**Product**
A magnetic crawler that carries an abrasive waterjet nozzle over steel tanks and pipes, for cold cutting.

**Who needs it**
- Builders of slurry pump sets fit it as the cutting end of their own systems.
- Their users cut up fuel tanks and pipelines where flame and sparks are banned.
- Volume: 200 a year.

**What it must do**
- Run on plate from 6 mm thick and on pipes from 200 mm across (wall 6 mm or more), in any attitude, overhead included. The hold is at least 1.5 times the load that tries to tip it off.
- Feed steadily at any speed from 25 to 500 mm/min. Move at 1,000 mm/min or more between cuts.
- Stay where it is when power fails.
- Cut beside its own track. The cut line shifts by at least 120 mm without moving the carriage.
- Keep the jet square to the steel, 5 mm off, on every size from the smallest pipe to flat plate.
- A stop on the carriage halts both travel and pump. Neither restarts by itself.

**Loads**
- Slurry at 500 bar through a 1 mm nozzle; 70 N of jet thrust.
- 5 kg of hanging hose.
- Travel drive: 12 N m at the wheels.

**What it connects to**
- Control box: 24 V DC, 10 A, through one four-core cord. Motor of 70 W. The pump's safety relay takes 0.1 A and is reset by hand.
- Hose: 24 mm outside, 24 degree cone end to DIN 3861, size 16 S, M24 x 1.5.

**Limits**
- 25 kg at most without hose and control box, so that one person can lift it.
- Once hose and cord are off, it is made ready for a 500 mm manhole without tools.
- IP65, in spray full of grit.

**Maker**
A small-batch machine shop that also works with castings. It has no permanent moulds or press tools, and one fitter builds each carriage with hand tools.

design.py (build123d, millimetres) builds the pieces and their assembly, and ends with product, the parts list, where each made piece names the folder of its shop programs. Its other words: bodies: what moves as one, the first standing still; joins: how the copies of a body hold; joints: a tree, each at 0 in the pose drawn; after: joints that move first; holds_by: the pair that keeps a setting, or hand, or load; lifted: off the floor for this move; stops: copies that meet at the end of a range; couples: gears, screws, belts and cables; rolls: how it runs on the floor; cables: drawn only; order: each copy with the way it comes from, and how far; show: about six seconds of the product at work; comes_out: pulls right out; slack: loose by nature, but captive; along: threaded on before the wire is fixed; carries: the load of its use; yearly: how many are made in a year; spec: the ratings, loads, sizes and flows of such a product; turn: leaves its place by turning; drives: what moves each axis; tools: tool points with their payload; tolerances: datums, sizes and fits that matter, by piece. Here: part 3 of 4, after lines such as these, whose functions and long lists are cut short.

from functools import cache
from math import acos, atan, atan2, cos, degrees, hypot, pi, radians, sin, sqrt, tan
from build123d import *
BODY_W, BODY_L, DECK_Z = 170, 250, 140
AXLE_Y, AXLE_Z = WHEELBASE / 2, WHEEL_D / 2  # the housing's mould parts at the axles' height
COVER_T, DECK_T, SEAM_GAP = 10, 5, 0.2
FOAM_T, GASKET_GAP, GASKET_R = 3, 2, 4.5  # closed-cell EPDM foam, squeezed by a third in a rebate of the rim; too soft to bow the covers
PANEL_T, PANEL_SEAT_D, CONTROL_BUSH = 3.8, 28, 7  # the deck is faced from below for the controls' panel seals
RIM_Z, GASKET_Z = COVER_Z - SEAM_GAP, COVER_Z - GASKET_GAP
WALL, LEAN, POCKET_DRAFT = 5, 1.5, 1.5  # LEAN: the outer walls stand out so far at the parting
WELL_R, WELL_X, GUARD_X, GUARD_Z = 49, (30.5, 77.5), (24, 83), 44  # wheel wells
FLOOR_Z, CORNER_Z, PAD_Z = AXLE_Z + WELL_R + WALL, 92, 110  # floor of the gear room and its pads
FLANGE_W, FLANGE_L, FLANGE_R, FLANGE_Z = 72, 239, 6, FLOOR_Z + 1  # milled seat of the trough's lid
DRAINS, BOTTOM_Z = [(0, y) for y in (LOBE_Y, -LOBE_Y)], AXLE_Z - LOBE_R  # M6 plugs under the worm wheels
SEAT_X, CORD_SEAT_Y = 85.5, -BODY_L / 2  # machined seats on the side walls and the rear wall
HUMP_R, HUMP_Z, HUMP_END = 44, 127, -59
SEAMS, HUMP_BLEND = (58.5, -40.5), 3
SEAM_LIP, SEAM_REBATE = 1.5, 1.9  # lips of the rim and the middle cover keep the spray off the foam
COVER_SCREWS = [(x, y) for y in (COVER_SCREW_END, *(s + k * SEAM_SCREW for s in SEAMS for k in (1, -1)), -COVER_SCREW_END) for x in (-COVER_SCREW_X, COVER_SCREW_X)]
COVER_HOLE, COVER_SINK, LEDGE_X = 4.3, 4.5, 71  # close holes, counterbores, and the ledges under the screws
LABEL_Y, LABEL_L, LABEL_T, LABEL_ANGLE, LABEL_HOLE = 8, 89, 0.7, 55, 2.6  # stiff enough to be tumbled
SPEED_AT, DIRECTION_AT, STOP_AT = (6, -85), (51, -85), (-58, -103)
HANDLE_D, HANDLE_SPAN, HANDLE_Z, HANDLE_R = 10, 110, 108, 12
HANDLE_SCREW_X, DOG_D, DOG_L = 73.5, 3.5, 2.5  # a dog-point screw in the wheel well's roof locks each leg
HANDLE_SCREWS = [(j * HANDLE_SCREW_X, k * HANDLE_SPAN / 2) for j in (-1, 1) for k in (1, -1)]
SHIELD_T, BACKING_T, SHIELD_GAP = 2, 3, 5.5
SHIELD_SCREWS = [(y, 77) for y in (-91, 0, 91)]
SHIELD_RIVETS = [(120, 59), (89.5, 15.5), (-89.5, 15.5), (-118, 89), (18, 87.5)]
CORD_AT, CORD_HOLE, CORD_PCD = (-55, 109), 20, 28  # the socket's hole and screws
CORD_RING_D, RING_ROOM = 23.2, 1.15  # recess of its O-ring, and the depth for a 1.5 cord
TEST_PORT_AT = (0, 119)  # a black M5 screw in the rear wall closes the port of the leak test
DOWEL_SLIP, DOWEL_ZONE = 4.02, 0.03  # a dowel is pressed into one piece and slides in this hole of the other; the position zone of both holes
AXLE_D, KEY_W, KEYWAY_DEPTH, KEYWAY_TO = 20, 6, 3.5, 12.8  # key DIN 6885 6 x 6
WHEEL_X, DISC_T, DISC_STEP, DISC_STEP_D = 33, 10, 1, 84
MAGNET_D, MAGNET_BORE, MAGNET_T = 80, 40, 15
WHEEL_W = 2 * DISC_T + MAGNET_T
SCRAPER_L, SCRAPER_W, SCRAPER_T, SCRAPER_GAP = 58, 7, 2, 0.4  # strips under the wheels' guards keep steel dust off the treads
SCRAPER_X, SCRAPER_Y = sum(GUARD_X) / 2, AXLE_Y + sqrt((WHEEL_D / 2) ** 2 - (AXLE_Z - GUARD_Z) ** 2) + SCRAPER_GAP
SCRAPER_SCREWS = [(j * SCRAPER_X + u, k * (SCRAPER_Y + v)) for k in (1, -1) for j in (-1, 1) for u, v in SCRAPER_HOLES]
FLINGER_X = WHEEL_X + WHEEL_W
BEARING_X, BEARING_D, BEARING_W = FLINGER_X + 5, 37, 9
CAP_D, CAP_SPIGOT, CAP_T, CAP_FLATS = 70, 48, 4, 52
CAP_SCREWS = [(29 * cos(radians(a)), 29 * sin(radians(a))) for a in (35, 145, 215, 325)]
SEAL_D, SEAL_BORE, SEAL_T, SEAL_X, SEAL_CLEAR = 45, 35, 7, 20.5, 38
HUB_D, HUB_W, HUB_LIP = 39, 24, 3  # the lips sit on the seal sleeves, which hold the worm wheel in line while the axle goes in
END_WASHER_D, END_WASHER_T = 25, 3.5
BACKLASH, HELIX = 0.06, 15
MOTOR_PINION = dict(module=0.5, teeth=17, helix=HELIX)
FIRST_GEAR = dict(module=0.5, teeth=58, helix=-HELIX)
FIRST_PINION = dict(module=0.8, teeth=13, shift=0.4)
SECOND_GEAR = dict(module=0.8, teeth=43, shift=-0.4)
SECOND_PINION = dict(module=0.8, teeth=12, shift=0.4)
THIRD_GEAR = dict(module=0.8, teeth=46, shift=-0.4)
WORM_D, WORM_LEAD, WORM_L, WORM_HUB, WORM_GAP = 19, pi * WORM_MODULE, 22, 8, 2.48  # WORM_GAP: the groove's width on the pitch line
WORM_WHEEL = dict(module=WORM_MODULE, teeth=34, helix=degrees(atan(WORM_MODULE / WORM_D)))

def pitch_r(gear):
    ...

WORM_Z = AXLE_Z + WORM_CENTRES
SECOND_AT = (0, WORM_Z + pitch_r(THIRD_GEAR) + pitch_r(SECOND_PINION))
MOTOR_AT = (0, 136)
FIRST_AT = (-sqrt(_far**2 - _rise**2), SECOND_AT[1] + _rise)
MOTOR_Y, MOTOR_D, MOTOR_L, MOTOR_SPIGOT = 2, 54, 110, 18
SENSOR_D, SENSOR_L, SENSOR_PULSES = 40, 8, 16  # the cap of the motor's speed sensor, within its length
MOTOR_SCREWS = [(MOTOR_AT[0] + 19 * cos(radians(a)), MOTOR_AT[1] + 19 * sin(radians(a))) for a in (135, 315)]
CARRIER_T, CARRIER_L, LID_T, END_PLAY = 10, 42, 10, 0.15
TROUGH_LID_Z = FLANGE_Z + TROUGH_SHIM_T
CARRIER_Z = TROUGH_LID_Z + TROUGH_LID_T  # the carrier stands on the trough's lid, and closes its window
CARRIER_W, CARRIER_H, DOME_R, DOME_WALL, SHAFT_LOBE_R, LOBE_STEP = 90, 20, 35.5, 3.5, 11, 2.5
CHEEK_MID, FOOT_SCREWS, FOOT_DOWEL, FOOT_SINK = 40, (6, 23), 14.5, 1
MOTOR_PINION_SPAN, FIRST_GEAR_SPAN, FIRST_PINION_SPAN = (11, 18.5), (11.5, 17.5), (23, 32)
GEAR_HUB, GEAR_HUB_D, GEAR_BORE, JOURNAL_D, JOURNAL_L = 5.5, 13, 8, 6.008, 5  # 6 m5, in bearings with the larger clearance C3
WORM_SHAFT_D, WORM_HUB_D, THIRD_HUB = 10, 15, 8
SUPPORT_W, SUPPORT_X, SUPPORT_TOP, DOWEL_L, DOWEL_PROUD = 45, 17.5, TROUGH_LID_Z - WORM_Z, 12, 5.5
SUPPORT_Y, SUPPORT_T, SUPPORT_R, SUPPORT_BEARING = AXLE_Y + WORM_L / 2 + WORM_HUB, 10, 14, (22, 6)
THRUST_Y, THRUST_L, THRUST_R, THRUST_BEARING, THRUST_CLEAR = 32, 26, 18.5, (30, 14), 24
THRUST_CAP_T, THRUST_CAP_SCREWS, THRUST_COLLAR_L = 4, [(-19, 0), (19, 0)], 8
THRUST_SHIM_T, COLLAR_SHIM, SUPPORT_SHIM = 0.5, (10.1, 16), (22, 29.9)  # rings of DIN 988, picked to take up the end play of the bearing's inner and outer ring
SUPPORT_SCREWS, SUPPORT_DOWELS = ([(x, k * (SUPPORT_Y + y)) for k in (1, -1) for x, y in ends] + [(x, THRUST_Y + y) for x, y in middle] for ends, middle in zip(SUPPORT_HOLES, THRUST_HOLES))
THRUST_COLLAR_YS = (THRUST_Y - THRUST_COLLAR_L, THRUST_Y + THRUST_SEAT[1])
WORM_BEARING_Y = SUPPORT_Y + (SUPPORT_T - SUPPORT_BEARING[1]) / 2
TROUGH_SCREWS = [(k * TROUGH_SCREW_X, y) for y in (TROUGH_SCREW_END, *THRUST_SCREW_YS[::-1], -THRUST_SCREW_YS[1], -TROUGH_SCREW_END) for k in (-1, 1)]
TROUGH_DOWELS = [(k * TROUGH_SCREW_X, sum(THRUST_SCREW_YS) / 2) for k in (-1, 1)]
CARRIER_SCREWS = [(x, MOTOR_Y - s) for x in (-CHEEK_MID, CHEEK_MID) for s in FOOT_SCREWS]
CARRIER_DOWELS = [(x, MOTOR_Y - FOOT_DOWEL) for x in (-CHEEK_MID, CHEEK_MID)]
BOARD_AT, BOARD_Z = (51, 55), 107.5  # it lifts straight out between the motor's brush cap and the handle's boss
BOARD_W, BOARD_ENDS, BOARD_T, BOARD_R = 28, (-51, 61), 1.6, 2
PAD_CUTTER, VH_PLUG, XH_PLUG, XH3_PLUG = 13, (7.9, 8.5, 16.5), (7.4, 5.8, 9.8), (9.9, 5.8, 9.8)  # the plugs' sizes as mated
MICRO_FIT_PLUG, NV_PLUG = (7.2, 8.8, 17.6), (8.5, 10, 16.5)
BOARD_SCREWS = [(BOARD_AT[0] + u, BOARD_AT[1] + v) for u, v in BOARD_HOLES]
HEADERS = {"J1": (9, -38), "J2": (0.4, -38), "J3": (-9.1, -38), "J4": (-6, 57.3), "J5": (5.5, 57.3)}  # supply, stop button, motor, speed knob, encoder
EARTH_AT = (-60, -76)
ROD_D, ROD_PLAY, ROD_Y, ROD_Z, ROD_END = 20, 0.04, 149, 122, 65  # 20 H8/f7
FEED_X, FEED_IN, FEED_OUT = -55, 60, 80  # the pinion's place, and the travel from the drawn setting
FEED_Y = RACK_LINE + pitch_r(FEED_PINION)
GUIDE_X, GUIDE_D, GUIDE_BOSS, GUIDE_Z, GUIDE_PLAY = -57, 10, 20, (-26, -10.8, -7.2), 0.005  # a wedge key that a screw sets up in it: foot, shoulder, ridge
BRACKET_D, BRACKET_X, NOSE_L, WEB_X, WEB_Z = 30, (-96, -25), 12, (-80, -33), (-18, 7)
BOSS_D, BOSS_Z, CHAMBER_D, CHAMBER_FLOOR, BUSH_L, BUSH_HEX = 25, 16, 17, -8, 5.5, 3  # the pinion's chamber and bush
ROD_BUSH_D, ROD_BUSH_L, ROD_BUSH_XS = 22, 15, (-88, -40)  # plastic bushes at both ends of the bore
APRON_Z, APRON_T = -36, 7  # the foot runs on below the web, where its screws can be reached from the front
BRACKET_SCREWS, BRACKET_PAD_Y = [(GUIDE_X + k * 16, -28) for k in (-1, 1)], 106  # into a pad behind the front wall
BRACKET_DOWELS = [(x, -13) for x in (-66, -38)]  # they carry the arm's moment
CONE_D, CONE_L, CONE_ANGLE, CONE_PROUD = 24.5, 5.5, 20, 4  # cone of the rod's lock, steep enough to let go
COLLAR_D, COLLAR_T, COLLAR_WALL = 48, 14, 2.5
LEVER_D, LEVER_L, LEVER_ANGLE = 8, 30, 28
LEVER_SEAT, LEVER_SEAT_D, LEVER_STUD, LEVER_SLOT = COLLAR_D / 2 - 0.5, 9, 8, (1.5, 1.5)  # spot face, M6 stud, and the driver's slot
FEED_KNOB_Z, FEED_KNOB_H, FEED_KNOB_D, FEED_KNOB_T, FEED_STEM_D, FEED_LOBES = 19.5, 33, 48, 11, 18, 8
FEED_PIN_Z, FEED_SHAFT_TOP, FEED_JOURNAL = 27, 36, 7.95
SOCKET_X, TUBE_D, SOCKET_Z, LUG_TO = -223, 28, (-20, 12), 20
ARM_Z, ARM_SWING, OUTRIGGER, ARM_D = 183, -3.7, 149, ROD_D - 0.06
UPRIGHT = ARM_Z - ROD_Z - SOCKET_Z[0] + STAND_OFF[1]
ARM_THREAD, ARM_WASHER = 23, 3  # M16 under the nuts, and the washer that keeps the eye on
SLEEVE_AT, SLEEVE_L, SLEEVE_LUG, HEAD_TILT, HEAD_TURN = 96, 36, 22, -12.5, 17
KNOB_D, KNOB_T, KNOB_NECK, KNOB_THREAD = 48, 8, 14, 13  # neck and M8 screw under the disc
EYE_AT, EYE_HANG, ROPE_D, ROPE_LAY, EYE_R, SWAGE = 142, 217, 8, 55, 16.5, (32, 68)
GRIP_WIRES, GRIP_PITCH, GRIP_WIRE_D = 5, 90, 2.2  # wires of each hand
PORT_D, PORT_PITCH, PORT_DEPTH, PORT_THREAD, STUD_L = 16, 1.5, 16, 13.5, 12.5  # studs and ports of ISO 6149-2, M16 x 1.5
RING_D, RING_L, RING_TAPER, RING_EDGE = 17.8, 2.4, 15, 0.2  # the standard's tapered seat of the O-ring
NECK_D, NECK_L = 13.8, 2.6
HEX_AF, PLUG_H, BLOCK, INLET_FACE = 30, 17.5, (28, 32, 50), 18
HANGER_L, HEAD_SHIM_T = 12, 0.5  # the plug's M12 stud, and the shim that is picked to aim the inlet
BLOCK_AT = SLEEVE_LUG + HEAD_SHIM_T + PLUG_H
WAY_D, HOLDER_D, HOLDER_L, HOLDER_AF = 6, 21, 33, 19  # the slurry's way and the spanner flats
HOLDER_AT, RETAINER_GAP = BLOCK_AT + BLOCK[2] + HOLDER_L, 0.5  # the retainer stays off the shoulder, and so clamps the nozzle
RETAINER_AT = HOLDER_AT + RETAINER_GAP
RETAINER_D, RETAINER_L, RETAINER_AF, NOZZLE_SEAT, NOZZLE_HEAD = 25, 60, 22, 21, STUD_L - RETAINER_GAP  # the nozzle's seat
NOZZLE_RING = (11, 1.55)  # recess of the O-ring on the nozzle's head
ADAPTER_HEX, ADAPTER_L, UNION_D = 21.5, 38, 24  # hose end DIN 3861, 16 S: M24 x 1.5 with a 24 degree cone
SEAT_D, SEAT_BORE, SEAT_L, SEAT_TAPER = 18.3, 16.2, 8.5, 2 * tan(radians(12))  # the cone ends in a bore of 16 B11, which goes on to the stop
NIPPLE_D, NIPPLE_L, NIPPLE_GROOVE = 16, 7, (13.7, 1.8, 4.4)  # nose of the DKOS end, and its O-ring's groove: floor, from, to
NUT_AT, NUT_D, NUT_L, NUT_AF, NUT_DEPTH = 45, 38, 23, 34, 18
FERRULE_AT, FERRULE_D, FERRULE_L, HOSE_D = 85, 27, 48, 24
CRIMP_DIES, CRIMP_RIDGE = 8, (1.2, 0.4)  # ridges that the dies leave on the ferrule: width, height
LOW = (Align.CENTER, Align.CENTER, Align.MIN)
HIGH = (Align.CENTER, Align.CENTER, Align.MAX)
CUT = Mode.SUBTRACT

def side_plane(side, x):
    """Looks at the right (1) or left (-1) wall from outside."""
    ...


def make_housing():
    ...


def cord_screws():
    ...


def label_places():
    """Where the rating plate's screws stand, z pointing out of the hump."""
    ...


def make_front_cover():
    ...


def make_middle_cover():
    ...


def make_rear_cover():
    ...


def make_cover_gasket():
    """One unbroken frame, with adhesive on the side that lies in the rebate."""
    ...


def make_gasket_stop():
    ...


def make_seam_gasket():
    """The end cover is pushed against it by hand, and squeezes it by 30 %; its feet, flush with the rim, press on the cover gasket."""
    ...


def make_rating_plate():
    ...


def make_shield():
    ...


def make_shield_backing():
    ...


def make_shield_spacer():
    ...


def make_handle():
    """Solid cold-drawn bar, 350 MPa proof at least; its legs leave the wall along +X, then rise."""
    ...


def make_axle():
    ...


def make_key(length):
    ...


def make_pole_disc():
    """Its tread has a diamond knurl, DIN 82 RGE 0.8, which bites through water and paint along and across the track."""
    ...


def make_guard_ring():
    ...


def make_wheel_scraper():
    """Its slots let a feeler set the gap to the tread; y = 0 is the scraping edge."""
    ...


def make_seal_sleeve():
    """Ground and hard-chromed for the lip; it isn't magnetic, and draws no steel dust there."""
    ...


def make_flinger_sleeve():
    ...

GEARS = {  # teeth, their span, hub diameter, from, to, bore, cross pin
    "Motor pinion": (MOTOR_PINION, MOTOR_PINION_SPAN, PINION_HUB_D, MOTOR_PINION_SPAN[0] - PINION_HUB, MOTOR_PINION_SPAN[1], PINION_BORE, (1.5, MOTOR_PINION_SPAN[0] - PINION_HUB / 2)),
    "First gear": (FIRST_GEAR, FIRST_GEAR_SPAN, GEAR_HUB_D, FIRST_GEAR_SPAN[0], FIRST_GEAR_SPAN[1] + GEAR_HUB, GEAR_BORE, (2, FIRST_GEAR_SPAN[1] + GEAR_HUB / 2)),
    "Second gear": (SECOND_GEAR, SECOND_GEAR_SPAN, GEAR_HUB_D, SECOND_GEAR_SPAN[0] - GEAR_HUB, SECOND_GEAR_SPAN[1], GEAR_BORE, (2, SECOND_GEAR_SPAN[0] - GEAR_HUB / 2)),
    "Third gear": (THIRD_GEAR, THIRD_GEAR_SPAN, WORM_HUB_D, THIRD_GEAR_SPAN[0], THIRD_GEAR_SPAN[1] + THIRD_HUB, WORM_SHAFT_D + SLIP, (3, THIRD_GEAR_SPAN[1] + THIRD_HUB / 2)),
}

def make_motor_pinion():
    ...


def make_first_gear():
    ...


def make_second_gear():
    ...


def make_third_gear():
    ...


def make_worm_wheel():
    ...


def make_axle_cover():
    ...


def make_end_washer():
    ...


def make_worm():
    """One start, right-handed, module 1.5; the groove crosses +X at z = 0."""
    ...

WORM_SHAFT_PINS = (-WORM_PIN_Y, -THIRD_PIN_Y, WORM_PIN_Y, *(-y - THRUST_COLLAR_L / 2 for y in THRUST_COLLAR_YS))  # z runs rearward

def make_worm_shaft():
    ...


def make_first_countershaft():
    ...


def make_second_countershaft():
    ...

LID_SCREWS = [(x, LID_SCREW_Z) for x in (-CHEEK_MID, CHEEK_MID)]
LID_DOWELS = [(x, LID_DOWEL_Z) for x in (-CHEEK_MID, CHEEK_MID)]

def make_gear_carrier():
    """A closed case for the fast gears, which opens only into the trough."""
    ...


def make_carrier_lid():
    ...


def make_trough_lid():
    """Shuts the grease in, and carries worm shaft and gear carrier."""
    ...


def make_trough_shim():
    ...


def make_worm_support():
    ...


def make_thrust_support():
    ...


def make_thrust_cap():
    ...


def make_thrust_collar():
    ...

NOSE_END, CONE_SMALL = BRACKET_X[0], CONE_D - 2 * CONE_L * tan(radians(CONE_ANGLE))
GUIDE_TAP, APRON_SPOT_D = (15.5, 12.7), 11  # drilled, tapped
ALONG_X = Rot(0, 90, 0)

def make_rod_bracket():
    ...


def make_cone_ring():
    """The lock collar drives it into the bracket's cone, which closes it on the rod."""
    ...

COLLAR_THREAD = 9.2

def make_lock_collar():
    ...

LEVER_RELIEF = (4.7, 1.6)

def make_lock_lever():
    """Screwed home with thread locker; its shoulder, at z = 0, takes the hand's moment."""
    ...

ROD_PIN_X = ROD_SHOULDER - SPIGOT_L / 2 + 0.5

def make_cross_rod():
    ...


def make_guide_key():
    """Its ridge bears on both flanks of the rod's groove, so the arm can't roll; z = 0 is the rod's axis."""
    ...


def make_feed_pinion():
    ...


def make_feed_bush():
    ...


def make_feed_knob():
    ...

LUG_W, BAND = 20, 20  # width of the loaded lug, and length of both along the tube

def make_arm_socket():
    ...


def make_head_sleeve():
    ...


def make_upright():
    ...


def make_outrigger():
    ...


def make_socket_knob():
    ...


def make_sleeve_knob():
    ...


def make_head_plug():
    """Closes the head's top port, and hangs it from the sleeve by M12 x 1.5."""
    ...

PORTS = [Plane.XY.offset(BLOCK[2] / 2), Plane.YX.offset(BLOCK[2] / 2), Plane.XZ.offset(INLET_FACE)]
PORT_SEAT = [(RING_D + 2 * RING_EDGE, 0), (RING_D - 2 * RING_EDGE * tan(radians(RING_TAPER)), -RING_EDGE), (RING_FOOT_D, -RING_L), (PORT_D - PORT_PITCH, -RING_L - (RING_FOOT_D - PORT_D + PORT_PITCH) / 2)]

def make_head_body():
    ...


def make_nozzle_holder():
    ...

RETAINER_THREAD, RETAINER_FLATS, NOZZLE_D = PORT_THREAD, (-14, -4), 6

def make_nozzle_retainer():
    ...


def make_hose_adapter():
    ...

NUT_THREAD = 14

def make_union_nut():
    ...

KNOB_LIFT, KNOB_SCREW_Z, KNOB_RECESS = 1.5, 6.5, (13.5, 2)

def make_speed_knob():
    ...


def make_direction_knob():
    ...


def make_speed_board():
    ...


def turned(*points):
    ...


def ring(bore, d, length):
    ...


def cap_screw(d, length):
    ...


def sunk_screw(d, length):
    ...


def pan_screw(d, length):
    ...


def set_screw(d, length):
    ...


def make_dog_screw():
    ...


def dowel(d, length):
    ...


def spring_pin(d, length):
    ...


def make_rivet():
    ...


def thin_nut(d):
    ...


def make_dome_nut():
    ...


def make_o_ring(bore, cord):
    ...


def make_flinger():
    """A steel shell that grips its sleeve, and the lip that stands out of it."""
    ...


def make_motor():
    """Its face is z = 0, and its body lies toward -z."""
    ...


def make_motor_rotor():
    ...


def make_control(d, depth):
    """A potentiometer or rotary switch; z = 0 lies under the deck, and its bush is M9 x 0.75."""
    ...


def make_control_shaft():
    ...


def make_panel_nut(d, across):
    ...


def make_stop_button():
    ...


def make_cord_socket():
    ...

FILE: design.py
def make_cord_plug():
    """A coupling ring, a barrel with a knurled band, and a saddle that two screws draw onto the cord."""
    with BuildPart() as part:
        add(turned((0, 6), (15, 6), (15, 13), (20, 13), (20, 7), (28, 7, 0.6), (28, 11), (26.5, 11), (26.5, 12), (28, 12), (28, 17, 0.6), (21, 17), (21, 30),
                   (24, 30, 0.6), (24, 43, 0.6), (18, 43), (18, 46), (22, 46), (22, 48), (14, 49), (14, 57, 1), (0, 57)))
        with Locations((0, 0, 36.5)), PolarLocations(12, 36):
            Box(0.7, 0.7, 14, rotation=(0, 0, 45), mode=CUT)
        with BuildSketch(Plane.XZ):
            with Locations((0, 52.5)):
                SlotOverall(26, 7)
        extrude(amount=3.5, both=True)
        with Locations(*[Pos(k * 9.5, 3.5, 52.5) * Rot(-90, 0, 0) for k in (1, -1)]):
            add(pan_screw(3, 6))
        with Locations((0, 0, 47)):
            Cylinder(7 / 2, 12, align=LOW, mode=CUT)
    return part.part


def make_dust_cap():
    """The plug's own cap: a ring stretched into its groove, a tether that reaches its mouth, and a stopper for its coupling ring."""
    with BuildPart() as part:
        with BuildSketch():
            Circle(23 / 2)
            Circle(17 / 2, mode=CUT)
        extrude(amount=2)
        with BuildLine() as tether:
            Spline((0, -10.5, 1), (3, -20, -2), (12, -23, -12), (19, -11, -18), tangents=[(0, -1, 0), (0, 1, 0)])
        with BuildSketch(Plane(tether.line @ 0, z_dir=tether.line % 0)):
            Circle(0.9)
        sweep(path=tether.line)
        with Locations(Pos(20, 0, -18) * Rot(0, -90, 0)):
            add(turned((0, 0), (24, 0, 0.5), (24, 2), (20, 2), (20, 5.5), (17, 5.5), (17, 2), (0, 2)))
    return part.part


def make_earth_lug():
    with BuildPart() as part:
        with BuildSketch():
            Circle(7 / 2)
            Rectangle(4, 12, align=(Align.CENTER, Align.MAX))
            Circle(3.2 / 2, mode=CUT)
        extrude(amount=0.8)
    return part.part


def make_header(width, depth, height):
    with BuildPart() as part:
        Box(width, depth, height, align=LOW)
    return part.part


def make_nozzle():
    head = NOZZLE_SEAT - NOZZLE_HEAD
    end = NOZZLE_HEAD - RETAINER_L - 1
    return turned((WAY_D, 0), (14.3, 0), (14.3, -head), (NOZZLE_D, -head), (NOZZLE_D, end), (1, end), (1, -20))


def make_hose_nipple():
    """z = 0 lies on the head's axis."""
    mouth = INLET_FACE + ADAPTER_L
    end = FERRULE_AT + FERRULE_L - 4
    floor, near, far = NIPPLE_GROOVE
    cone = lambda depth: (SEAT_D - depth * SEAT_TAPER, mouth - depth)
    return turned((8, mouth - NIPPLE_L), (NIPPLE_D, mouth - NIPPLE_L, 0.3), cone((SEAT_D - NIPPLE_D) / SEAT_TAPER), cone(far), (floor, mouth - far), (floor, mouth - near), cone(near),
                  cone(0), (SEAT_D, mouth + 2), (22, mouth + 2), (22, NUT_AT + NUT_DEPTH),
                  (17.6, NUT_AT + NUT_DEPTH), (17.6, FERRULE_AT), (15, FERRULE_AT), (15, FERRULE_AT + 3), (12, FERRULE_AT + 3), (12, end), (8, end))


def make_ferrule():
    width, height = CRIMP_RIDGE
    with BuildPart() as part:
        add(turned((15, 0), (FERRULE_D, 0, 1.5), (FERRULE_D, FERRULE_L), (HOSE_D, FERRULE_L), (HOSE_D, 3), (15, 3)))
        with Locations((0, 0, FERRULE_L)), PolarLocations(FERRULE_D / 2, CRIMP_DIES):
            Box(2 * height, width, FERRULE_L - 2, align=HIGH)
    return part.part


def rope_section():
    """The outer wires of the rope, side by side."""
    count, r = 2 * GRIP_WIRES, ROPE_D / 2
    spot = lambda radius, k: Vector(radius * cos(2 * pi * k / count), radius * sin(2 * pi * k / count))
    return Wire([Edge.make_three_point_arc(spot(r - GRIP_WIRE_D / 3, k), spot(r, k + 0.5), spot(r - GRIP_WIRE_D / 3, k + 1)) for k in range(count)])


def make_grip_eye():
    """The laid rope eye of the hose grip, with its swaged sleeve along +X."""
    throat, turn, back = SWAGE[0] + 2, radians(73), -8
    with BuildLine():
        arc = ThreePointArc((back + EYE_R * cos(turn), EYE_R * sin(turn)), (back - EYE_R, 0), (back + EYE_R * cos(turn), -EYE_R * sin(turn)))
        lead = (throat - (arc @ 0).X) / sin(turn)
        legs = [Line(arc @ 0 - (arc % 0) * lead, arc @ 0), Line(arc @ 1, arc @ 1 + (arc % 1) * lead)]
    path, section = Wire([legs[0].edge(), arc.edge(), legs[1].edge()]), rope_section()
    steps = round(30 * path.length / ROPE_LAY)
    stations = [Plane(path @ t, (0, 0, 1), path % t) * Rot(0, 0, 360 * t * path.length / ROPE_LAY) for t in (k / steps for k in range(steps + 1))]
    rope = Solid.make_loft([station * section for station in stations])
    with BuildPart() as part:
        with BuildSketch(Plane.YZ.offset(SWAGE[0])):
            SlotOverall(21, 13)
        extrude(amount=SWAGE[1] - SWAGE[0])
        add(rope)
    return part.part


# ================================================================ places
def along_y(x, z, y, angle=0):
    """z points rearward, x to the right."""
    return Pos(x, y, z) * Rot(90, 0, 0) * Rot(0, 0, angle)


def meshed(gear, at, angle, other, other_at):
    """The angle at which the other gear meshes with one that stands at that angle."""
    line = degrees(atan2(other_at[1] - at[1], other_at[0] - at[0]))
    return line + 180 + 180 / other["teeth"] - (angle - line) * gear["teeth"] / other["teeth"]


def crosswise(place, z, length):
    """A cross pin's place in a hub."""
    return place * Pos(-length / 2, 0, z) * ALONG_X


FLIP = Rot(180, 0, 0)
SECOND_ANGLE = meshed(THIRD_GEAR, (0, WORM_Z), 0, SECOND_PINION, SECOND_AT)
FIRST_ANGLE = meshed(SECOND_GEAR, SECOND_AT, SECOND_ANGLE, FIRST_PINION, FIRST_AT)
MOTOR_ANGLE = meshed(FIRST_GEAR, FIRST_AT, FIRST_ANGLE, MOTOR_PINION, MOTOR_AT)
MOTOR_ANGLE += degrees((sum(MOTOR_PINION_SPAN) - sum(FIRST_GEAR_SPAN)) / 2 * tan(radians(HELIX)) / pitch_r(MOTOR_PINION))
CARRIER, LID = along_y(0, 0, MOTOR_Y), along_y(0, 0, MOTOR_Y - CARRIER_L)
MOTOR, ROTOR = along_y(*MOTOR_AT, MOTOR_Y), along_y(*MOTOR_AT, MOTOR_Y, MOTOR_ANGLE)
FIRST, SECOND, THIRD = along_y(*FIRST_AT, MOTOR_Y, FIRST_ANGLE), along_y(*SECOND_AT, MOTOR_Y, SECOND_ANGLE), along_y(0, WORM_Z, MOTOR_Y)
SHAFT_BEARINGS = [along_y(*at, MOTOR_Y - z) for z in (CARRIER_T - JOURNAL_L, CARRIER_L) for at in (FIRST_AT, SECOND_AT)]
OUTWARD = [Pos(0, 0, WORM_Z) * Rot(0, 0, turn) * Rot(90, 0, 0) for turn in (180, 0)]  # along the worm shaft: front, rear
WORMS = [way * Pos(0, 0, AXLE_Y) for way in OUTWARD]
SUPPORTS = [way * Pos(0, 0, SUPPORT_Y) for way in OUTWARD]
THRUST = OUTWARD[0] * Pos(0, 0, THRUST_Y)
AXLES = [Pos(0, k * AXLE_Y, AXLE_Z) * ALONG_X * Rot(0, 0, k * degrees(WORM_LEAD / 4 / pitch_r(WORM_WHEEL))) for k in (1, -1)]
AXLE_ENDS = [axle * side for axle in AXLES for side in (FLIP, Pos())]  # front left, front right, rear left, rear right
WHEELS = [end * Pos(0, 0, WHEEL_X + WHEEL_W / 2) for end in AXLE_ENDS]
SCRAPERS = [Rot(0, 0, turn) * Pos(j * SCRAPER_X, SCRAPER_Y, GUARD_Z - SCRAPER_T) for turn in (0, 180) for j in (-1, 1)]
WALLS = [Location(side_plane(side, 0)) * Pos(side * k * AXLE_Y, AXLE_Z) for k in (1, -1) for side in (-1, 1)]
SHIELD = Location(Plane.YZ.offset(-SEAT_X - SHIELD_GAP - BACKING_T - SHIELD_T))
HANDLES = [Rot(0, 0, turn) * Pos(BODY_W / 2, 0, HANDLE_Z) for turn in (180, 0)]
SEAM_MIDDLE = SEAM_GAP / 2 + SEAM_REBATE - FOAM_T / 2  # the foam lies on its rebate's floor, and is drawn into the end cover
CORD = along_y(*CORD_AT, CORD_SEAT_Y)
CONTROLS = [Pos(*at, DECK_Z - PANEL_T) for at in (SPEED_AT, DIRECTION_AT)]
BOARD = Pos(*BOARD_AT, BOARD_Z)
ROD = Pos(0, ROD_Y, ROD_Z)
COLLAR = ROD * Pos(NOSE_END - CONE_PROUD - COLLAR_WALL, 0, 0) * ALONG_X * Rot(0, 0, -90 - LEVER_ANGLE)
FEED = ROD * Pos(FEED_X, FEED_Y, 0) * Rot(0, 0, -90)
SOCKET = ROD * Pos(SOCKET_X, 0, 0)
ARM = Pos(SOCKET_X, ROD_Y, ARM_Z) * Rot(0, 0, ARM_SWING)
GUIDE, UPRIGHT_END = ROD * Pos(GUIDE_X, 0, 0), ARM * Rot(0, 180, 0) * Pos(0, 0, UPRIGHT)
SLEEVE = ARM * Pos(-SLEEVE_AT, 0, 0) * Rot(HEAD_TILT, 0, 0)
HEAD = SLEEVE * Rot(0, 0, HEAD_TURN)
BODY = HEAD * Pos(0, 0, -BLOCK_AT - BLOCK[2] / 2)
INLET = BODY * Rot(90, 0, 0)
KNOBS = [SOCKET * Rot(0, -90, 0) * Pos(0, 0, ARM_D / 2), SLEEVE * Pos(0, 0, ARM_D / 2)]
EYE = ARM * Pos(-EYE_AT, 0, 0) * Location(Plane.YZ) * Rot(0, 0, EYE_HANG)

if __name__ == "__main__":
    axle, wheel_key, hub_key, worm_wheel, seal_sleeve = make_axle(), make_key(32), make_key(22), make_worm_wheel(), make_seal_sleeve()
    pole_disc, guard_ring, magnet, axle_cover, end_washer = make_pole_disc(), make_guard_ring(), ring(MAGNET_BORE, MAGNET_D, MAGNET_T), make_axle_cover(), make_end_washer()
    worm, support, handle, spacer, rivet = make_worm(), make_worm_support(), make_handle(), make_shield_spacer(), make_rivet()
    seam_gasket, o_ring, control_nut = make_seam_gasket(), make_o_ring(13.3, 2.2), make_panel_nut(9, 11)
    gasket_stop, sleeve_seal, flinger_sleeve, flinger = make_gasket_stop(), make_o_ring(28, 1.5), make_flinger_sleeve(), make_flinger()
    thrust_collar, dog_screw, rod_bush = make_thrust_collar(), make_dog_screw(), ring(ROD_D, ROD_BUSH_D, ROD_BUSH_L)
    lip_seal, wheel_scraper = ring(SEAL_BORE, SEAL_D, SEAL_T), make_wheel_scraper()
    axle_inner, axle_outer = ring(AXLE_D, 25.6, BEARING_W), ring(25.7, BEARING_D, BEARING_W)
    worm_inner, worm_outer = ring(WORM_SHAFT_D, 13.8, SUPPORT_BEARING[1]), ring(13.9, *SUPPORT_BEARING)
    shaft_inner, shaft_outer = ring(6, 8.9, 5), ring(9, 15, 5)
    key_seat = AXLE_D / 2 - KEYWAY_DEPTH
    assembly = Compound(children=[
        Pos() * make_housing(),  # Housing-1
        *[Pos(x, y, BOTTOM_Z) * FLIP * set_screw(6, 6) for x, y in DRAINS],  # Drain plug
        Pos(0, 0, GASKET_Z) * make_cover_gasket(),  # Cover gasket-1
        *[Pos(x, y, GASKET_Z) * gasket_stop for x, y in COVER_SCREWS],  # Gasket stop
        Pos() * make_front_cover(),  # Front cover-1
        Pos() * make_middle_cover(),  # Middle cover-1
        Pos() * make_rear_cover(),  # Rear cover-1
        *[along_y(0, 0, y - k * SEAM_MIDDLE + FOAM_T / 2) * seam_gasket for y, k in zip(SEAMS, (1, -1))],  # Seam gasket
        *[Pos(x, y, DECK_Z - COVER_SINK) * cap_screw(4, 16) for x, y in COVER_SCREWS],  # Cover screw
        Pos(0, LABEL_Y, HUMP_Z) * make_rating_plate(),  # Rating plate-1
        *[place * Pos(0, 0, LABEL_T) * pan_screw(2, 3) for place in label_places()],  # Rating plate screw
        *[place * handle for place in HANDLES],  # Handle
        *[Pos(x, y, HANDLE_Z - HANDLE_D / 2 + DOG_L - 10) * FLIP * dog_screw for x, y in HANDLE_SCREWS],  # Handle screw
        SHIELD * make_shield(),  # Shield-1
        SHIELD * Pos(0, 0, SHIELD_T) * make_shield_backing(),  # Shield backing-1
        *[SHIELD * Pos(y, z) * FLIP * rivet for y, z in SHIELD_RIVETS],  # Shield rivet
        *[SHIELD * Pos(y, z, SHIELD_T + BACKING_T) * spacer for y, z in SHIELD_SCREWS],  # Shield spacer
        *[SHIELD * Pos(y, z) * FLIP * cap_screw(5, 18) for y, z in SHIELD_SCREWS],  # Shield screw
        *[place * axle for place in AXLES],  # Axle
        *[place * Pos(key_seat, 0, 0) * wheel_key for place in WHEELS],  # Wheel key
        *[place * Pos(key_seat, 0, 0) * hub_key for place in AXLES],  # Worm wheel key
        *[place * worm_wheel for place in AXLES],  # Worm wheel
        *[end * Pos(0, 0, HUB_W / 2) * seal_sleeve for end in AXLE_ENDS],  # Seal sleeve
        *[end * Pos(0, 0, (HUB_W + RING_ROOM) / 2) * sleeve_seal for end in AXLE_ENDS],  # Sleeve seal
        *[place * side * Pos(0, 0, MAGNET_T / 2) * pole_disc for place in WHEELS for side in (FLIP, Pos())],  # Pole disc
        *[place * Pos(0, 0, -MAGNET_T / 2) * magnet for place in WHEELS],  # Ring magnet
        *[place * guard_ring for place in WHEELS],  # Guard ring
        *[place * wheel_scraper for place in SCRAPERS],  # Wheel scraper
        *[Pos(x, y, GUARD_Z - SCRAPER_T) * FLIP * pan_screw(3, 8) for x, y in SCRAPER_SCREWS],  # Scraper screw
        *[end * Pos(0, 0, FLINGER_X) * flinger_sleeve for end in AXLE_ENDS],  # Flinger sleeve
        *[end * Pos(0, 0, FLINGER_X) * flinger for end in AXLE_ENDS],  # Flinger seal
        *[end * Pos(0, 0, BEARING_X) * axle_inner for end in AXLE_ENDS],  # Axle bearing inner ring
        *[wall * Pos(0, 0, BEARING_X) * axle_outer for wall in WALLS],  # Axle bearing outer ring
        *[end * end_washer for end in (*(end * Pos(0, 0, BEARING_X + BEARING_W) for end in AXLE_ENDS), UPRIGHT_END)],  # End washer
        *[end * Pos(0, 0, BEARING_X + BEARING_W + END_WASHER_T) * sunk_screw(5, 12) for end in AXLE_ENDS],  # Axle screw
        *[wall * Pos(0, 0, SEAL_X) * lip_seal for wall in WALLS],  # Lip seal
        *[wall * Pos(0, 0, SEAT_X) * axle_cover for wall in WALLS],  # Axle cover
        *[wall * Pos(u, v, SEAT_X + CAP_T) * sunk_screw(4, 10) for wall in WALLS for u, v in CAP_SCREWS],  # Axle cover screw
        OUTWARD[1] * make_worm_shaft(),  # Worm shaft-1
        *[place * worm for place in WORMS],  # Worm
        THIRD * make_third_gear(),  # Third gear-1
        *[crosswise(OUTWARD[1], z, 14) * spring_pin(3, 14) for z in WORM_SHAFT_PINS],  # Worm shaft pin
        *[way * Pos(0, 0, WORM_BEARING_Y) * worm_inner for way in OUTWARD],  # Worm bearing inner ring
        *[way * Pos(0, 0, WORM_BEARING_Y) * worm_outer for way in OUTWARD],  # Worm bearing outer ring
        *[place * support for place in SUPPORTS],  # Worm support
        *[OUTWARD[0] * Pos(0, 0, y) * thrust_collar for y in THRUST_COLLAR_YS],  # Thrust collar
        THRUST * ring(WORM_SHAFT_D, 17.5, THRUST_BEARING[1]),  # Thrust bearing inner ring-1
        THRUST * ring(17.6, *THRUST_BEARING),  # Thrust bearing outer ring-1
        THRUST * Pos(0, 0, THRUST_BEARING[1]) * ring(*COLLAR_SHIM, THRUST_SHIM_T),  # Collar shim-1
        THRUST * Pos(0, 0, THRUST_BEARING[1]) * ring(*SUPPORT_SHIM, THRUST_SHIM_T),  # Support shim-1
        THRUST * make_thrust_support(),  # Thrust support-1
        THRUST * Pos(0, 0, -THRUST_CAP_T) * make_thrust_cap(),  # Thrust cap-1
        *[THRUST * Pos(x, y, -THRUST_CAP_T) * FLIP * cap_screw(4, 12) for x, y in THRUST_CAP_SCREWS],  # Thrust cap screw
        *[Pos(x, y, TROUGH_LID_Z + DOWEL_PROUD - DOWEL_L) * dowel(4, DOWEL_L) for x, y in SUPPORT_DOWELS],  # Support dowel
        *[Pos(x, y, CARRIER_Z) * sunk_screw(5, 14) for x, y in SUPPORT_SCREWS],  # Support screw
        Pos(0, 0, FLANGE_Z) * make_trough_shim(),  # Trough shim-1
        Pos(0, 0, TROUGH_LID_Z) * make_trough_lid(),  # Trough lid-1
        *[Pos(x, y, TROUGH_LID_Z + DOWEL_PROUD - DOWEL_L) * dowel(4, DOWEL_L) for x, y in TROUGH_DOWELS],  # Trough dowel
        *[Pos(x, y, CARRIER_Z) * sunk_screw(4, 14) for x, y in TROUGH_SCREWS],  # Trough screw
        CARRIER * make_gear_carrier(),  # Gear carrier-1
        LID * make_carrier_lid(),  # Carrier lid-1
        *[LID * Pos(x, y, -8) * dowel(4, 16) for x, y in LID_DOWELS],  # Lid dowel
        *[LID * Pos(x, y, LID_T) * cap_screw(4, 20) for x, y in LID_SCREWS],  # Lid screw
        *[Pos(x, y, CARRIER_Z - DOWEL_PROUD) * dowel(4, DOWEL_L) for x, y in CARRIER_DOWELS],  # Carrier dowel
        *[Pos(x, y, CARRIER_Z + CARRIER_H - FOOT_SINK) * cap_screw(4, 25) for x, y in CARRIER_SCREWS],  # Carrier screw
        *[place * shaft_inner for place in SHAFT_BEARINGS],  # Shaft bearing inner ring
        *[place * shaft_outer for place in SHAFT_BEARINGS],  # Shaft bearing outer ring
        FIRST * make_first_countershaft(),  # First countershaft-1
        FIRST * make_first_gear(),  # First gear-1
        SECOND * make_second_countershaft(),  # Second countershaft-1
        SECOND * make_second_gear(),  # Second gear-1
        *[crosswise(place, GEARS[gear][-1][1], 12) * spring_pin(2, 12) for place, gear in ((FIRST, "First gear"), (SECOND, "Second gear"))],  # Gear pin
        MOTOR * make_motor(),  # Motor-1
        ROTOR * make_motor_rotor(),  # Motor rotor-1
        ROTOR * make_motor_pinion(),  # Motor pinion-1
        crosswise(ROTOR, GEARS["Motor pinion"][-1][1], 8) * spring_pin(1.5, 8),  # Pinion pin-1
        *[CARRIER * Pos(x, y, CARRIER_T - 4.5) * cap_screw(4, 12) for x, y in MOTOR_SCREWS],  # Motor screw
        BOARD * make_speed_board(),  # Speed board-1
        *[Pos(x, y, BOARD_Z + BOARD_T) * pan_screw(3, 6) for x, y in BOARD_SCREWS],  # Board screw
        BOARD * Pos(*HEADERS["J1"], BOARD_T) * make_header(*VH_PLUG),  # Power connector-1
        BOARD * Pos(*HEADERS["J2"], BOARD_T) * make_header(*MICRO_FIT_PLUG),  # Stop connector-1
        BOARD * Pos(*HEADERS["J3"], BOARD_T) * make_header(*NV_PLUG),  # Motor connector-1
        BOARD * Pos(*HEADERS["J4"], BOARD_T) * make_header(*XH_PLUG),  # Speed connector-1
        BOARD * Pos(*HEADERS["J5"], BOARD_T) * make_header(*XH3_PLUG),  # Encoder connector-1
        Pos(*EARTH_AT, PAD_Z) * make_earth_lug(),  # Earth lug-1
        Pos(*EARTH_AT, PAD_Z + 0.8) * pan_screw(3, 6),  # Earth screw-1
        CONTROLS[0] * make_control(22, 13),  # Potentiometer-1
        CONTROLS[0] * make_control_shaft(),  # Potentiometer shaft-1
        CONTROLS[1] * make_control(26, 20),  # Reversing switch-1
        CONTROLS[1] * make_control_shaft(),  # Reversing switch shaft-1
        *[place * Pos(0, 0, PANEL_T) * control_nut for place in CONTROLS],  # Control nut
        CONTROLS[0] * Pos(0, 0, PANEL_T + KNOB_LIFT) * make_speed_knob(),  # Speed knob-1
        CONTROLS[1] * Pos(0, 0, PANEL_T + KNOB_LIFT) * make_direction_knob(),  # Direction knob-1
        *[place * Pos(6.98, 0, PANEL_T + KNOB_LIFT + KNOB_SCREW_Z) * ALONG_X * set_screw(3, 4) for place in CONTROLS],  # Knob screw
        Pos(*STOP_AT, DECK_Z) * make_stop_button(),  # Stop button-1
        Pos(*STOP_AT, DECK_Z - DECK_T - 2) * make_panel_nut(10, 13),  # Stop button nut-1
        CORD * make_cord_socket(),  # Cord socket-1
        CORD * Pos(0, 0, -RING_ROOM / 2) * make_o_ring(20, 1.5),  # Socket seal-1
        *[along_y(x, z, CORD_SEAT_Y - 3) * pan_screw(3, 8) for x, z in cord_screws()],  # Socket screw
        along_y(*TEST_PORT_AT, CORD_SEAT_Y) * cap_screw(5, 8),  # Test port screw-1
        CORD * make_cord_plug(),  # Cord plug-1
        CORD * Pos(0, 0, 43.5) * Rot(0, 0, 20) * make_dust_cap(),  # Dust cap-1
        ROD * make_rod_bracket(),  # Rod bracket-1
        *[ROD * Pos(x, 0, 0) * ALONG_X * rod_bush for x in ROD_BUSH_XS],  # Rod bush
        *[along_y(x, ROD_Z + z, BODY_L / 2 + APRON_T) * FLIP * cap_screw(6, 18) for x, z in BRACKET_SCREWS],  # Bracket screw

        *[along_y(x, ROD_Z + z, BODY_L / 2 - WALL + DOWEL_L) * dowel(4, DOWEL_L) for x, z in BRACKET_DOWELS],  # Bracket dowel
        GUIDE * make_guide_key(),  # Guide key-1
        GUIDE * Pos(0, 0, GUIDE_Z[0] - 16) * FLIP * set_screw(12, 16),  # Guide screw-1
        GUIDE * Pos(0, 0, APRON_Z) * FLIP * thin_nut(12),  # Guide nut-1
        ROD * Pos(NOSE_END - CONE_PROUD, 0, 0) * ALONG_X * make_cone_ring(),  # Cone ring-1
        COLLAR * make_lock_collar(),  # Lock collar-1
        COLLAR * Pos(LEVER_SEAT, 0, COLLAR_T / 2) * ALONG_X * make_lock_lever(),  # Lock lever-1
        ROD * make_cross_rod(),  # Cross rod-1
        FEED * make_feed_pinion(),  # Feed pinion-1
        FEED * Pos(0, 0, BOSS_Z) * make_feed_bush(),  # Feed bush-1
        FEED * Pos(0, 0, FEED_KNOB_Z) * make_feed_knob(),  # Feed knob-1
        crosswise(FEED, FEED_PIN_Z, 16) * dowel(3, 16),  # Feed knob pin-1
        SOCKET * make_arm_socket(),  # Arm socket-1
        ROD * Pos(ROD_PIN_X, 0, -BAND / 2) * spring_pin(4, 20),  # Socket pin-1
        ARM * Rot(0, 180, 0) * make_upright(),  # Upright-1
        UPRIGHT_END * Pos(0, 0, END_WASHER_T) * sunk_screw(5, 12),  # Upright screw-1
        ARM * Rot(0, -90, 0) * Rot(0, 0, 180) * make_outrigger(),  # Outrigger-1
        KNOBS[0] * make_socket_knob(),  # Socket knob-1
        KNOBS[1] * make_sleeve_knob(),  # Sleeve knob-1
        SLEEVE * ALONG_X * make_head_sleeve(),  # Head sleeve-1
        HEAD * Pos(0, 0, -SLEEVE_LUG - HEAD_SHIM_T) * ring(12.1, 18, HEAD_SHIM_T),  # Head shim-1
        HEAD * Pos(0, 0, -BLOCK_AT) * Rot(0, 0, 30) * make_head_plug(),  # Head plug-1
        BODY * make_head_body(),  # Head body-1
        *[BODY * Location(port) * Pos(0, 0, -RING_L / 2) * o_ring for port in PORTS],  # Port seal
        HEAD * Pos(0, 0, -HOLDER_AT) * make_nozzle_holder(),  # Nozzle holder-1
        HEAD * Pos(0, 0, NOZZLE_RING[1] / 2 - HOLDER_AT - STUD_L) * make_o_ring(7, 2),  # Nozzle seal-1
        HEAD * Pos(0, 0, -RETAINER_AT - NOZZLE_HEAD) * make_nozzle(),  # Nozzle-1
        HEAD * Pos(0, 0, -RETAINER_AT) * make_nozzle_retainer(),  # Nozzle retainer-1
        INLET * Pos(0, 0, INLET_FACE) * Rot(0, 0, 35) * make_hose_adapter(),  # Hose adapter-1
        INLET * Pos(0, 0, NUT_AT) * Rot(0, 0, -15) * make_union_nut(),  # Union nut-1
        INLET * make_hose_nipple(),  # Hose nipple-1
        INLET * Pos(0, 0, INLET_FACE + ADAPTER_L - sum(NIPPLE_GROOVE[1:]) / 2) * make_o_ring(13, 2),  # Nipple seal-1
        INLET * Pos(0, 0, FERRULE_AT) * make_ferrule(),  # Ferrule-1
        EYE * make_grip_eye(),  # Grip eye-1
        ARM * Rot(0, -90, 0) * Pos(0, 0, OUTRIGGER - ARM_WASHER) * ring(17, 30, ARM_WASHER),  # Eye washer-1
        ARM * Rot(0, -90, 0) * Pos(0, 0, OUTRIGGER) * thin_nut(16),  # Lock nut-1
        ARM * Rot(0, -90, 0) * Pos(0, 0, OUTRIGGER + 8) * Rot(0, 0, 25) * make_dome_nut(),  # Dome nut-1
    ])


# ================================================================ the product
def copies(name, *numbers):
    return [f"{name}-{n}" for n in numbers]


def all_of(name, count):
    return copies(name, *range(1, count + 1))


def made(name, material, finish=None, **more):
    return {name: {"folder": name.lower().replace(" ", "_"), "material": material, "finish": finish or material, **more}}


def thread(male, d, pitch, a, b):
    """Ends that are plain numbers lie on Z."""
    a, b = ([0, 0, p] if isinstance(p, (int, float)) else list(p) for p in (a, b))
    return {"male": male, "d": d, "pitch": pitch, "from": a, "to": b}


def spot(place, z=0):
    return list((place * Pos(0, 0, z)).position)


def way(place):
    return list(place.z_axis.direction)


def put(names, source=None, travel=30, **more):
    names = [names] if isinstance(names, str) else names
    return {"put": names, **({"from": list(source), "travel": travel} if source else {}), **more}


def against(direction):
    return [-v for v in direction]


def lead(points, finish, d=2, apart=(0, 0, 0), body="frame"):
    """A cable through (point, direction) pairs, shifted sideways."""
    return {"d": d, "finish": finish, "through": [[body, list(Vector(p) + Vector(apart)), list(Vector(w).normalized())] for p, w in points]}


def twin(points, apart=(1.1, 0, 1.1), first=(1.6, 0, 0), last=(1.6, 0, 0)):
    """A red and a black wire side by side; first and last shift the red one's ends onto their pins."""
    wires = []
    for k, finish in ((1, "red plastic"), (-1, "black plastic")):
        shifts = [Vector(shift) * k for shift in (first, *[apart] * (len(points) - 2), last)]
        wires.append(lead([(Vector(p) + s, w) for (p, w), s in zip(points, shifts)], finish))
    return wires


def header_top(name, plug=VH_PLUG):
    return (BOARD_AT[0] + HEADERS[name][0], BOARD_AT[1] + HEADERS[name][1], BOARD_Z + BOARD_T + plug[2])


UP, DOWN, AHEAD, BACK, LEFT, RIGHT = (0, 0, 1), (0, 0, -1), (0, 1, 0), (0, -1, 0), (-1, 0, 0), (1, 0, 0)
HOSE_WAY = [spot(INLET, FERRULE_AT + FERRULE_L), (-274, -19, 148), (-266, -52, 147), (-258, -91, 140), (-252, -132, 127), (-249, -172, 111), (-248, -212, 92)]
GRIP_TAIL = [spot(EYE * ALONG_X, SWAGE[1]), (-359, 90, 123), (-352, 67, 116), (-337, 45, 120), (-313, 29, 132)]


def hose_and_grip():
    """The slurry hose, and the wires of its grip: they leave the swage as a bundle and cross round the hose."""
    hose = Edge.make_spline([Vector(p) for p in HOSE_WAY], [Vector(way(INLET)), Vector(0, -0.9, -0.45)])
    tail = Edge.make_spline([Vector(p) for p in GRIP_TAIL], [Vector(way(EYE * ALONG_X)), Vector(0.8, -0.45, 0.4)])
    beside = lambda path, t, r, a: path @ t + ((path % t).cross(Vector(UP)).normalized() * r).rotate(Axis((0, 0, 0), path % t), a)
    out = [lead([(spot(INLET, FERRULE_AT + FERRULE_L - 3), way(INLET))] + [(hose @ (k / 5), hose % (k / 5)) for k in range(1, 6)], "black rubber", HOSE_D, body="head")]
    steps = round(4 * hose.length / GRIP_PITCH)
    for k in range(2 * GRIP_WIRES):
        hand, start = (1, -1)[k % 2], 360 * k / (2 * GRIP_WIRES)
        r = (HOSE_D + GRIP_WIRE_D) / 2 + (0.3, 1.7)[k % 2]
        coil = lambda t: beside(hose, t, r, start + hand * 360 * t * hose.length / GRIP_PITCH)
        bundle = lambda t: beside(tail, t, 3.6 + 3 * t**3, start + 200 * t - 200)
        mesh = [(coil(t), coil(t + 0.002) - coil(t - 0.002)) for t in (0.03 + 0.96 * n / steps for n in range(steps + 1))]
        strand = [(bundle(t), bundle(min(t + 0.01, 1)) - bundle(max(t - 0.01, 0))) for t in (0, 0.33, 0.66, 1)]
        wire = lead(strand + mesh, "stainless steel 304", GRIP_WIRE_D, body="head")
        wire["through"][0][0] = "grip eye"
        out.append(wire)
    return out


def axle_body(n):
    two, four = (2 * n - 1, 2 * n), range(4 * n - 3, 4 * n + 1)
    return [*(f"{name}-{n}" for name in ("Axle", "Worm wheel", "Worm wheel key")), *copies("Pole disc", *four),
            *(c for name in ("Wheel key", "Seal sleeve", "Sleeve seal", "Ring magnet", "Guard ring", "Flinger sleeve", "Flinger seal", "Axle bearing inner ring", "End washer", "Axle screw") for c in copies(name, *two))]


def bearing(name, n):
    return [f"{name} bearing inner ring-{n}", f"{name} bearing outer ring-{n}"]


def axle_steps(n):
    """The sleeves go through the seals into the worm wheel's lips, and so hold it in line for the axle."""
    ends = ((2 * n - 1, LEFT), (2 * n, RIGHT))
    steps = [*(put(f"Lip seal-{k}", side, 70) for k, side in ends), put(f"Worm wheel-{n}", UP, 120)]
    for k, side in ends:
        sleeve = [put(f"Seal sleeve-{k}"), put(f"Sleeve seal-{k}", against(side), 10)]
        stack = [put(f"Pole disc-{2 * k - 1}"), put(f"Guard ring-{k}", side), put(f"Ring magnet-{k}", side), put(f"Pole disc-{2 * k}", side)]
        steps += [{"group": f"sleeve {k}", "steps": sleeve}, put(f"@sleeve {k}", side, 80), {"group": f"wheel {k}", "steps": stack}, put(f"@wheel {k}", DOWN, 100)]
    keys = [put(f"Axle-{n}"), put([*copies("Wheel key", *dict(ends)), f"Worm wheel key-{n}"], AXLES[n - 1].x_axis.direction, 10)]
    steps += [{"group": f"axle {n}", "steps": keys}, put(f"@axle {n}", RIGHT, 180)]
    for k, side in ends:
        steps += [{"group": f"flinger {k}", "steps": [put(f"Flinger sleeve-{k}"), put(f"Flinger seal-{k}", side, 10)]}, put(f"@flinger {k}", side),
                  put(bearing("Axle", k), side), put(f"End washer-{k}", side), put(f"Axle screw-{k}", side),
                  put(f"Axle cover-{k}", side), put(copies("Axle cover screw", *range(4 * k - 3, 4 * k + 1)), side)]
    return steps


def dowel_holes(*points):
    return {"features": [{"at": list(p), "size": "H7", "position": DOWEL_ZONE} for p in points]}


def helix_lead(gear):
    return 2 * pi * pitch_r(gear) / tan(radians(gear["helix"]))


YELLOW, STAINLESS, BRASS, PHOSPHATED = "#e6c400 paint", "stainless steel 304", "brass C360", "blackened steel"
SHAFT_X = lambda place: place.x_axis.direction
ARM_WAY, HEAD_UP = list(ARM.x_axis.direction), way(HEAD)
RATIO = WORM_WHEEL["teeth"] * THIRD_GEAR["teeth"] / SECOND_PINION["teeth"] * SECOND_GEAR["teeth"] / FIRST_PINION["teeth"] * FIRST_GEAR["teeth"] / MOTOR_PINION["teeth"]
MOTOR_NAME = f"brushed DC motor 54ZYT, 24 V 70 W 6000 rpm, 0.11 N m, with thermal switch and 5 V Hall encoder of {SENSOR_PULSES} pulses a turn"
POT_NAME, SWITCH_NAME = "potentiometer 100k reverse log, 0.5 W, shaft and panel seal", "rotary switch, 2 poles, forward-off-reverse, 10 A 30 V, push-on tabs, shaft and panel seal"
PORT_THREADS = [thread(False, PORT_D, PORT_PITCH, p.origin + p.z_dir * PORT_SEAT[-1][1], p.origin - p.z_dir * PORT_THREAD) for p in PORTS]
SCREWED_SUPPORTS = [*copies("Worm support", 1, 1, 2, 2), *copies("Thrust support", 1, 1, 1, 1)]
CONNECTORS = [f"{name} connector-1" for name in ("Power", "Stop", "Motor", "Speed", "Encoder")]
SWITCH_LUG = (DIRECTION_AT[0], DIRECTION_AT[1] + 17, DECK_Z - PANEL_T - 17)
CORD_PINS = (CORD_AT[0], CORD_SEAT_Y + 12, CORD_AT[1])
STOP_TAB = 1.6  # the stop button's four tabs stand so far each way from its axis, the fed ones to the right
RAIL_CONTACT, PUMP_CONTACT = (Vector(STOP_AT[0], STOP_AT[1] + k * STOP_TAB, DECK_Z - 18) for k in (1, -1))
FED_TAB = Vector(STOP_TAB, 0, 0)

product = {
    "name": "Magnetic crawler for abrasive waterjet cutting",
    "yearly": 200,
    "pieces": {
        **made("Housing", "aluminium A356", YELLOW),
        **made("Front cover", "aluminium A356", YELLOW),
        **made("Middle cover", "aluminium A356", YELLOW),
        **made("Rear cover", "aluminium A356", YELLOW),
        **made("Cover gasket", "foam", "black rubber"),
        **made("Gasket stop", "stainless steel 303"),
        **made("Seam gasket", "foam", "black rubber"),
        **made("Rating plate", "brass C260", "brass"),
        **made("Handle", STAINLESS),
        **made("Shield", "steel DC01", YELLOW),
        **made("Shield backing", "phenolic laminate", "#8a7420 plastic"),
        **made("Shield spacer", "stainless steel 303"),
        **made("Axle", "stainless steel 303"),
        **made("Worm wheel", "phosphor bronze"),
        **made("Seal sleeve", "stainless steel 303", "chrome"),
        **made("Flinger sleeve", "stainless steel 303"),
        **made("Pole disc", "mild steel S235", "nickel"),
        **made("Guard ring", "aluminium 6061-T6"),
        **made("Wheel scraper", "brass C260", "brass"),
        **made("End washer", "stainless steel 303"),
        **made("Axle cover", "aluminium 6061-T6"),
        **made("Worm shaft", "steel C45", "blackened steel"),
        **made("Worm", "alloy steel 42CrMo4"),
        **made("Third gear", "alloy steel 42CrMo4", PHOSPHATED),
        **made("Second gear", "alloy steel 42CrMo4", PHOSPHATED),
        **made("First gear", "alloy steel 42CrMo4", PHOSPHATED),
        **made("Motor pinion", "alloy steel 42CrMo4", PHOSPHATED),
        **made("First countershaft", "alloy steel 42CrMo4", PHOSPHATED),
        **made("Second countershaft", "alloy steel 42CrMo4", PHOSPHATED),
        **made("Worm support", "aluminium 6061-T6"),
        **made("Thrust support", "aluminium 6061-T6"),
        **made("Thrust cap", "aluminium 6061-T6"),
        **made("Thrust collar", "steel C45", PHOSPHATED),
        **made("Trough lid", "aluminium 6061-T6"),
        **made("Trough shim", STAINLESS),
        **made("Gear carrier", "aluminium 6061-T6"),
        **made("Carrier lid", "aluminium 6061-T6"),
        **made("Speed board", "FR4", "green"),
        **made("Speed knob", BRASS, "brass"),
        **made("Direction knob", BRASS, "brass"),
        **made("Rod bracket", "aluminium A356", YELLOW, threads=[thread(True, BRACKET_D, 1.5, (NOSE_END, 0, 0), (NOSE_END + NOSE_L - 3, 0, 0)), thread(False, 18, 1, (FEED_X, FEED_Y, BOSS_Z), (FEED_X, FEED_Y, BOSS_Z - BUSH_L - 1)),
                                                                 thread(False, 12, 1.75, (GUIDE_X, 0, APRON_Z), (GUIDE_X, 0, APRON_Z + GUIDE_TAP[1]))]),
        **made("Cone ring", "phosphor bronze"),
        **made("Lock collar", BRASS, "brass", threads=[thread(False, BRACKET_D, 1.5, COLLAR_T, COLLAR_T - COLLAR_THREAD), thread(False, 6, 1, (LEVER_SEAT, 0, COLLAR_T / 2), (BRACKET_D / 2, 0, COLLAR_T / 2))]),
        **made("Lock lever", "stainless steel 303", threads=[thread(True, 6, 1, -LEVER_STUD, -LEVER_RELIEF[1])]),
        **made("Cross rod", STAINLESS),
        **made("Guide key", "phosphor bronze"),
        **made("Feed pinion", "stainless steel 420"),
        **made("Feed bush", BRASS, "brass", threads=[thread(True, 18, 1, -BUSH_L, -1.5)]),
        **made("Feed knob", BRASS, "brass"),
        **made("Arm socket", BRASS, "brass", threads=[thread(False, 8, 1.25, (-LUG_TO, 0, 0), (-ROD_D / 2, 0, 0))]),
        **made("Upright", STAINLESS),
        **made("Outrigger", STAINLESS, threads=[thread(True, 16, 2, OUTRIGGER, OUTRIGGER + ARM_THREAD)]),
        **made("Socket knob", BRASS, "brass", threads=[thread(True, 8, 1.25, 0, KNOB_THREAD - 2)]),
        **made("Sleeve knob", BRASS, "brass", threads=[thread(True, 8, 1.25, 0, KNOB_THREAD - 2)]),
        **made("Head sleeve", BRASS, "brass", threads=[thread(False, 8, 1.25, (-LUG_TO, 0, 0), (-ROD_D / 2, 0, 0)), thread(False, 12, 1.5, (SLEEVE_LUG, 0, 0), (ROD_D / 2, 0, 0))]),
        **made("Head plug", "stainless steel 316", threads=[thread(True, PORT_D, PORT_PITCH, -STUD_L, -NECK_L), thread(True, 12, 1.5, PLUG_H + 2.4, PLUG_H + HANGER_L)]),
        **made("Head body", "stainless steel 316", threads=PORT_THREADS),
        **made("Nozzle holder", "stainless steel 1.4462", "stainless steel 316", threads=[thread(True, PORT_D, PORT_PITCH, -STUD_L, -NECK_L), thread(True, PORT_D, PORT_PITCH, HOLDER_L + NECK_L, HOLDER_L + STUD_L)]),
        **made("Nozzle retainer", "stainless steel 316", threads=[thread(False, PORT_D, PORT_PITCH, 0, -RETAINER_THREAD)]),
        **made("Hose adapter", "stainless steel 1.4462", "stainless steel 316", threads=[thread(True, PORT_D, PORT_PITCH, -STUD_L, -NECK_L), thread(True, UNION_D, 1.5, ADAPTER_HEX + 3, ADAPTER_L)]),
        **made("Union nut", "stainless steel 316", threads=[thread(False, UNION_D, 1.5, 0, NUT_THREAD)]),
        **{name: {"bought": size, "finish": finish} for name, size, finish in (
            ("Cover screw", "ISO4762 M4x16", STAINLESS), ("Rating plate screw", "ISO7045 M2x3", STAINLESS), ("Upright screw", "ISO10642 M5x12", STAINLESS),
            ("Shield rivet", "RIVET 3x5", STAINLESS), ("Shield screw", "ISO4762 M5x18", "blackened steel"), ("Axle screw", "ISO10642 M5x12", STAINLESS),
            ("Axle cover screw", "ISO10642 M4x10", STAINLESS), ("Support screw", "ISO10642 M5x14", STAINLESS), ("Lid screw", "ISO4762 M4x20", STAINLESS),
            ("Carrier screw", "ISO4762 M4x25", STAINLESS), ("Motor screw", "ISO4762 M4x12", STAINLESS), ("Board screw", "ISO7045 M3x6", STAINLESS),
            ("Earth screw", "ISO7045 M3x6", STAINLESS), ("Knob screw", "ISO4026 M3x4", STAINLESS), ("Socket screw", "ISO7045 M3x8", STAINLESS), ("Scraper screw", "ISO7045 M3x8", STAINLESS),
            ("Bracket screw", "ISO4762 M6x18", STAINLESS), ("Guide screw", "ISO4026 M12x16", STAINLESS), ("Guide nut", "ISO4035 M12", STAINLESS),
            ("Lock nut", "ISO4035 M16", STAINLESS), ("Dome nut", "DIN1587 M16", STAINLESS), ("Test port screw", "ISO4762 M5x8", "blackened steel"),
            ("Feed knob pin", "ISO2338 3x16", STAINLESS), ("Drain plug", "ISO4026 M6x6", STAINLESS), ("Eye washer", "ISO7089 M16", STAINLESS),
            ("Bracket dowel", "ISO2338 4x12", STAINLESS), ("Trough screw", "ISO10642 M4x14", STAINLESS), ("Thrust cap screw", "ISO4762 M4x12", STAINLESS))},
        **{name: {"bought": size} for name, size in (
            ("Lid dowel", "ISO2338 4x16"), ("Carrier dowel", "ISO2338 4x12"), ("Support dowel", "ISO2338 4x12"), ("Trough dowel", "ISO2338 4x12"),
            ("Worm bearing inner ring", "BEARING 6900"), ("Worm bearing outer ring", "BEARING 6900"),
            ("Port seal", "ORING 13.3x2.2"), ("Nozzle seal", "ORING 7x2"), ("Nipple seal", "ORING 13x2"), ("Sleeve seal", "ORING 28x1.5"), ("Socket seal", "ORING 20x1.5"))},
        **{name: {"bought": f"coiled spring pin ISO 8750 {size}", "material": "stainless spring steel 301", "grams": grams} for name, size, grams in (
            ("Worm shaft pin", "3x14", 0.5), ("Gear pin", "2x12", 0.2), ("Pinion pin", "1.5x8", 0.07), ("Socket pin", "4x20", 1.3))},
        **{f"Axle bearing {part} ring": {"bought": "stainless ball bearing S6904-2RS 20x37x9, sealed on both sides", "material": "stainless steel 420", "grams": grams}
           for part, grams in (("inner", 13), ("outer", 24))},
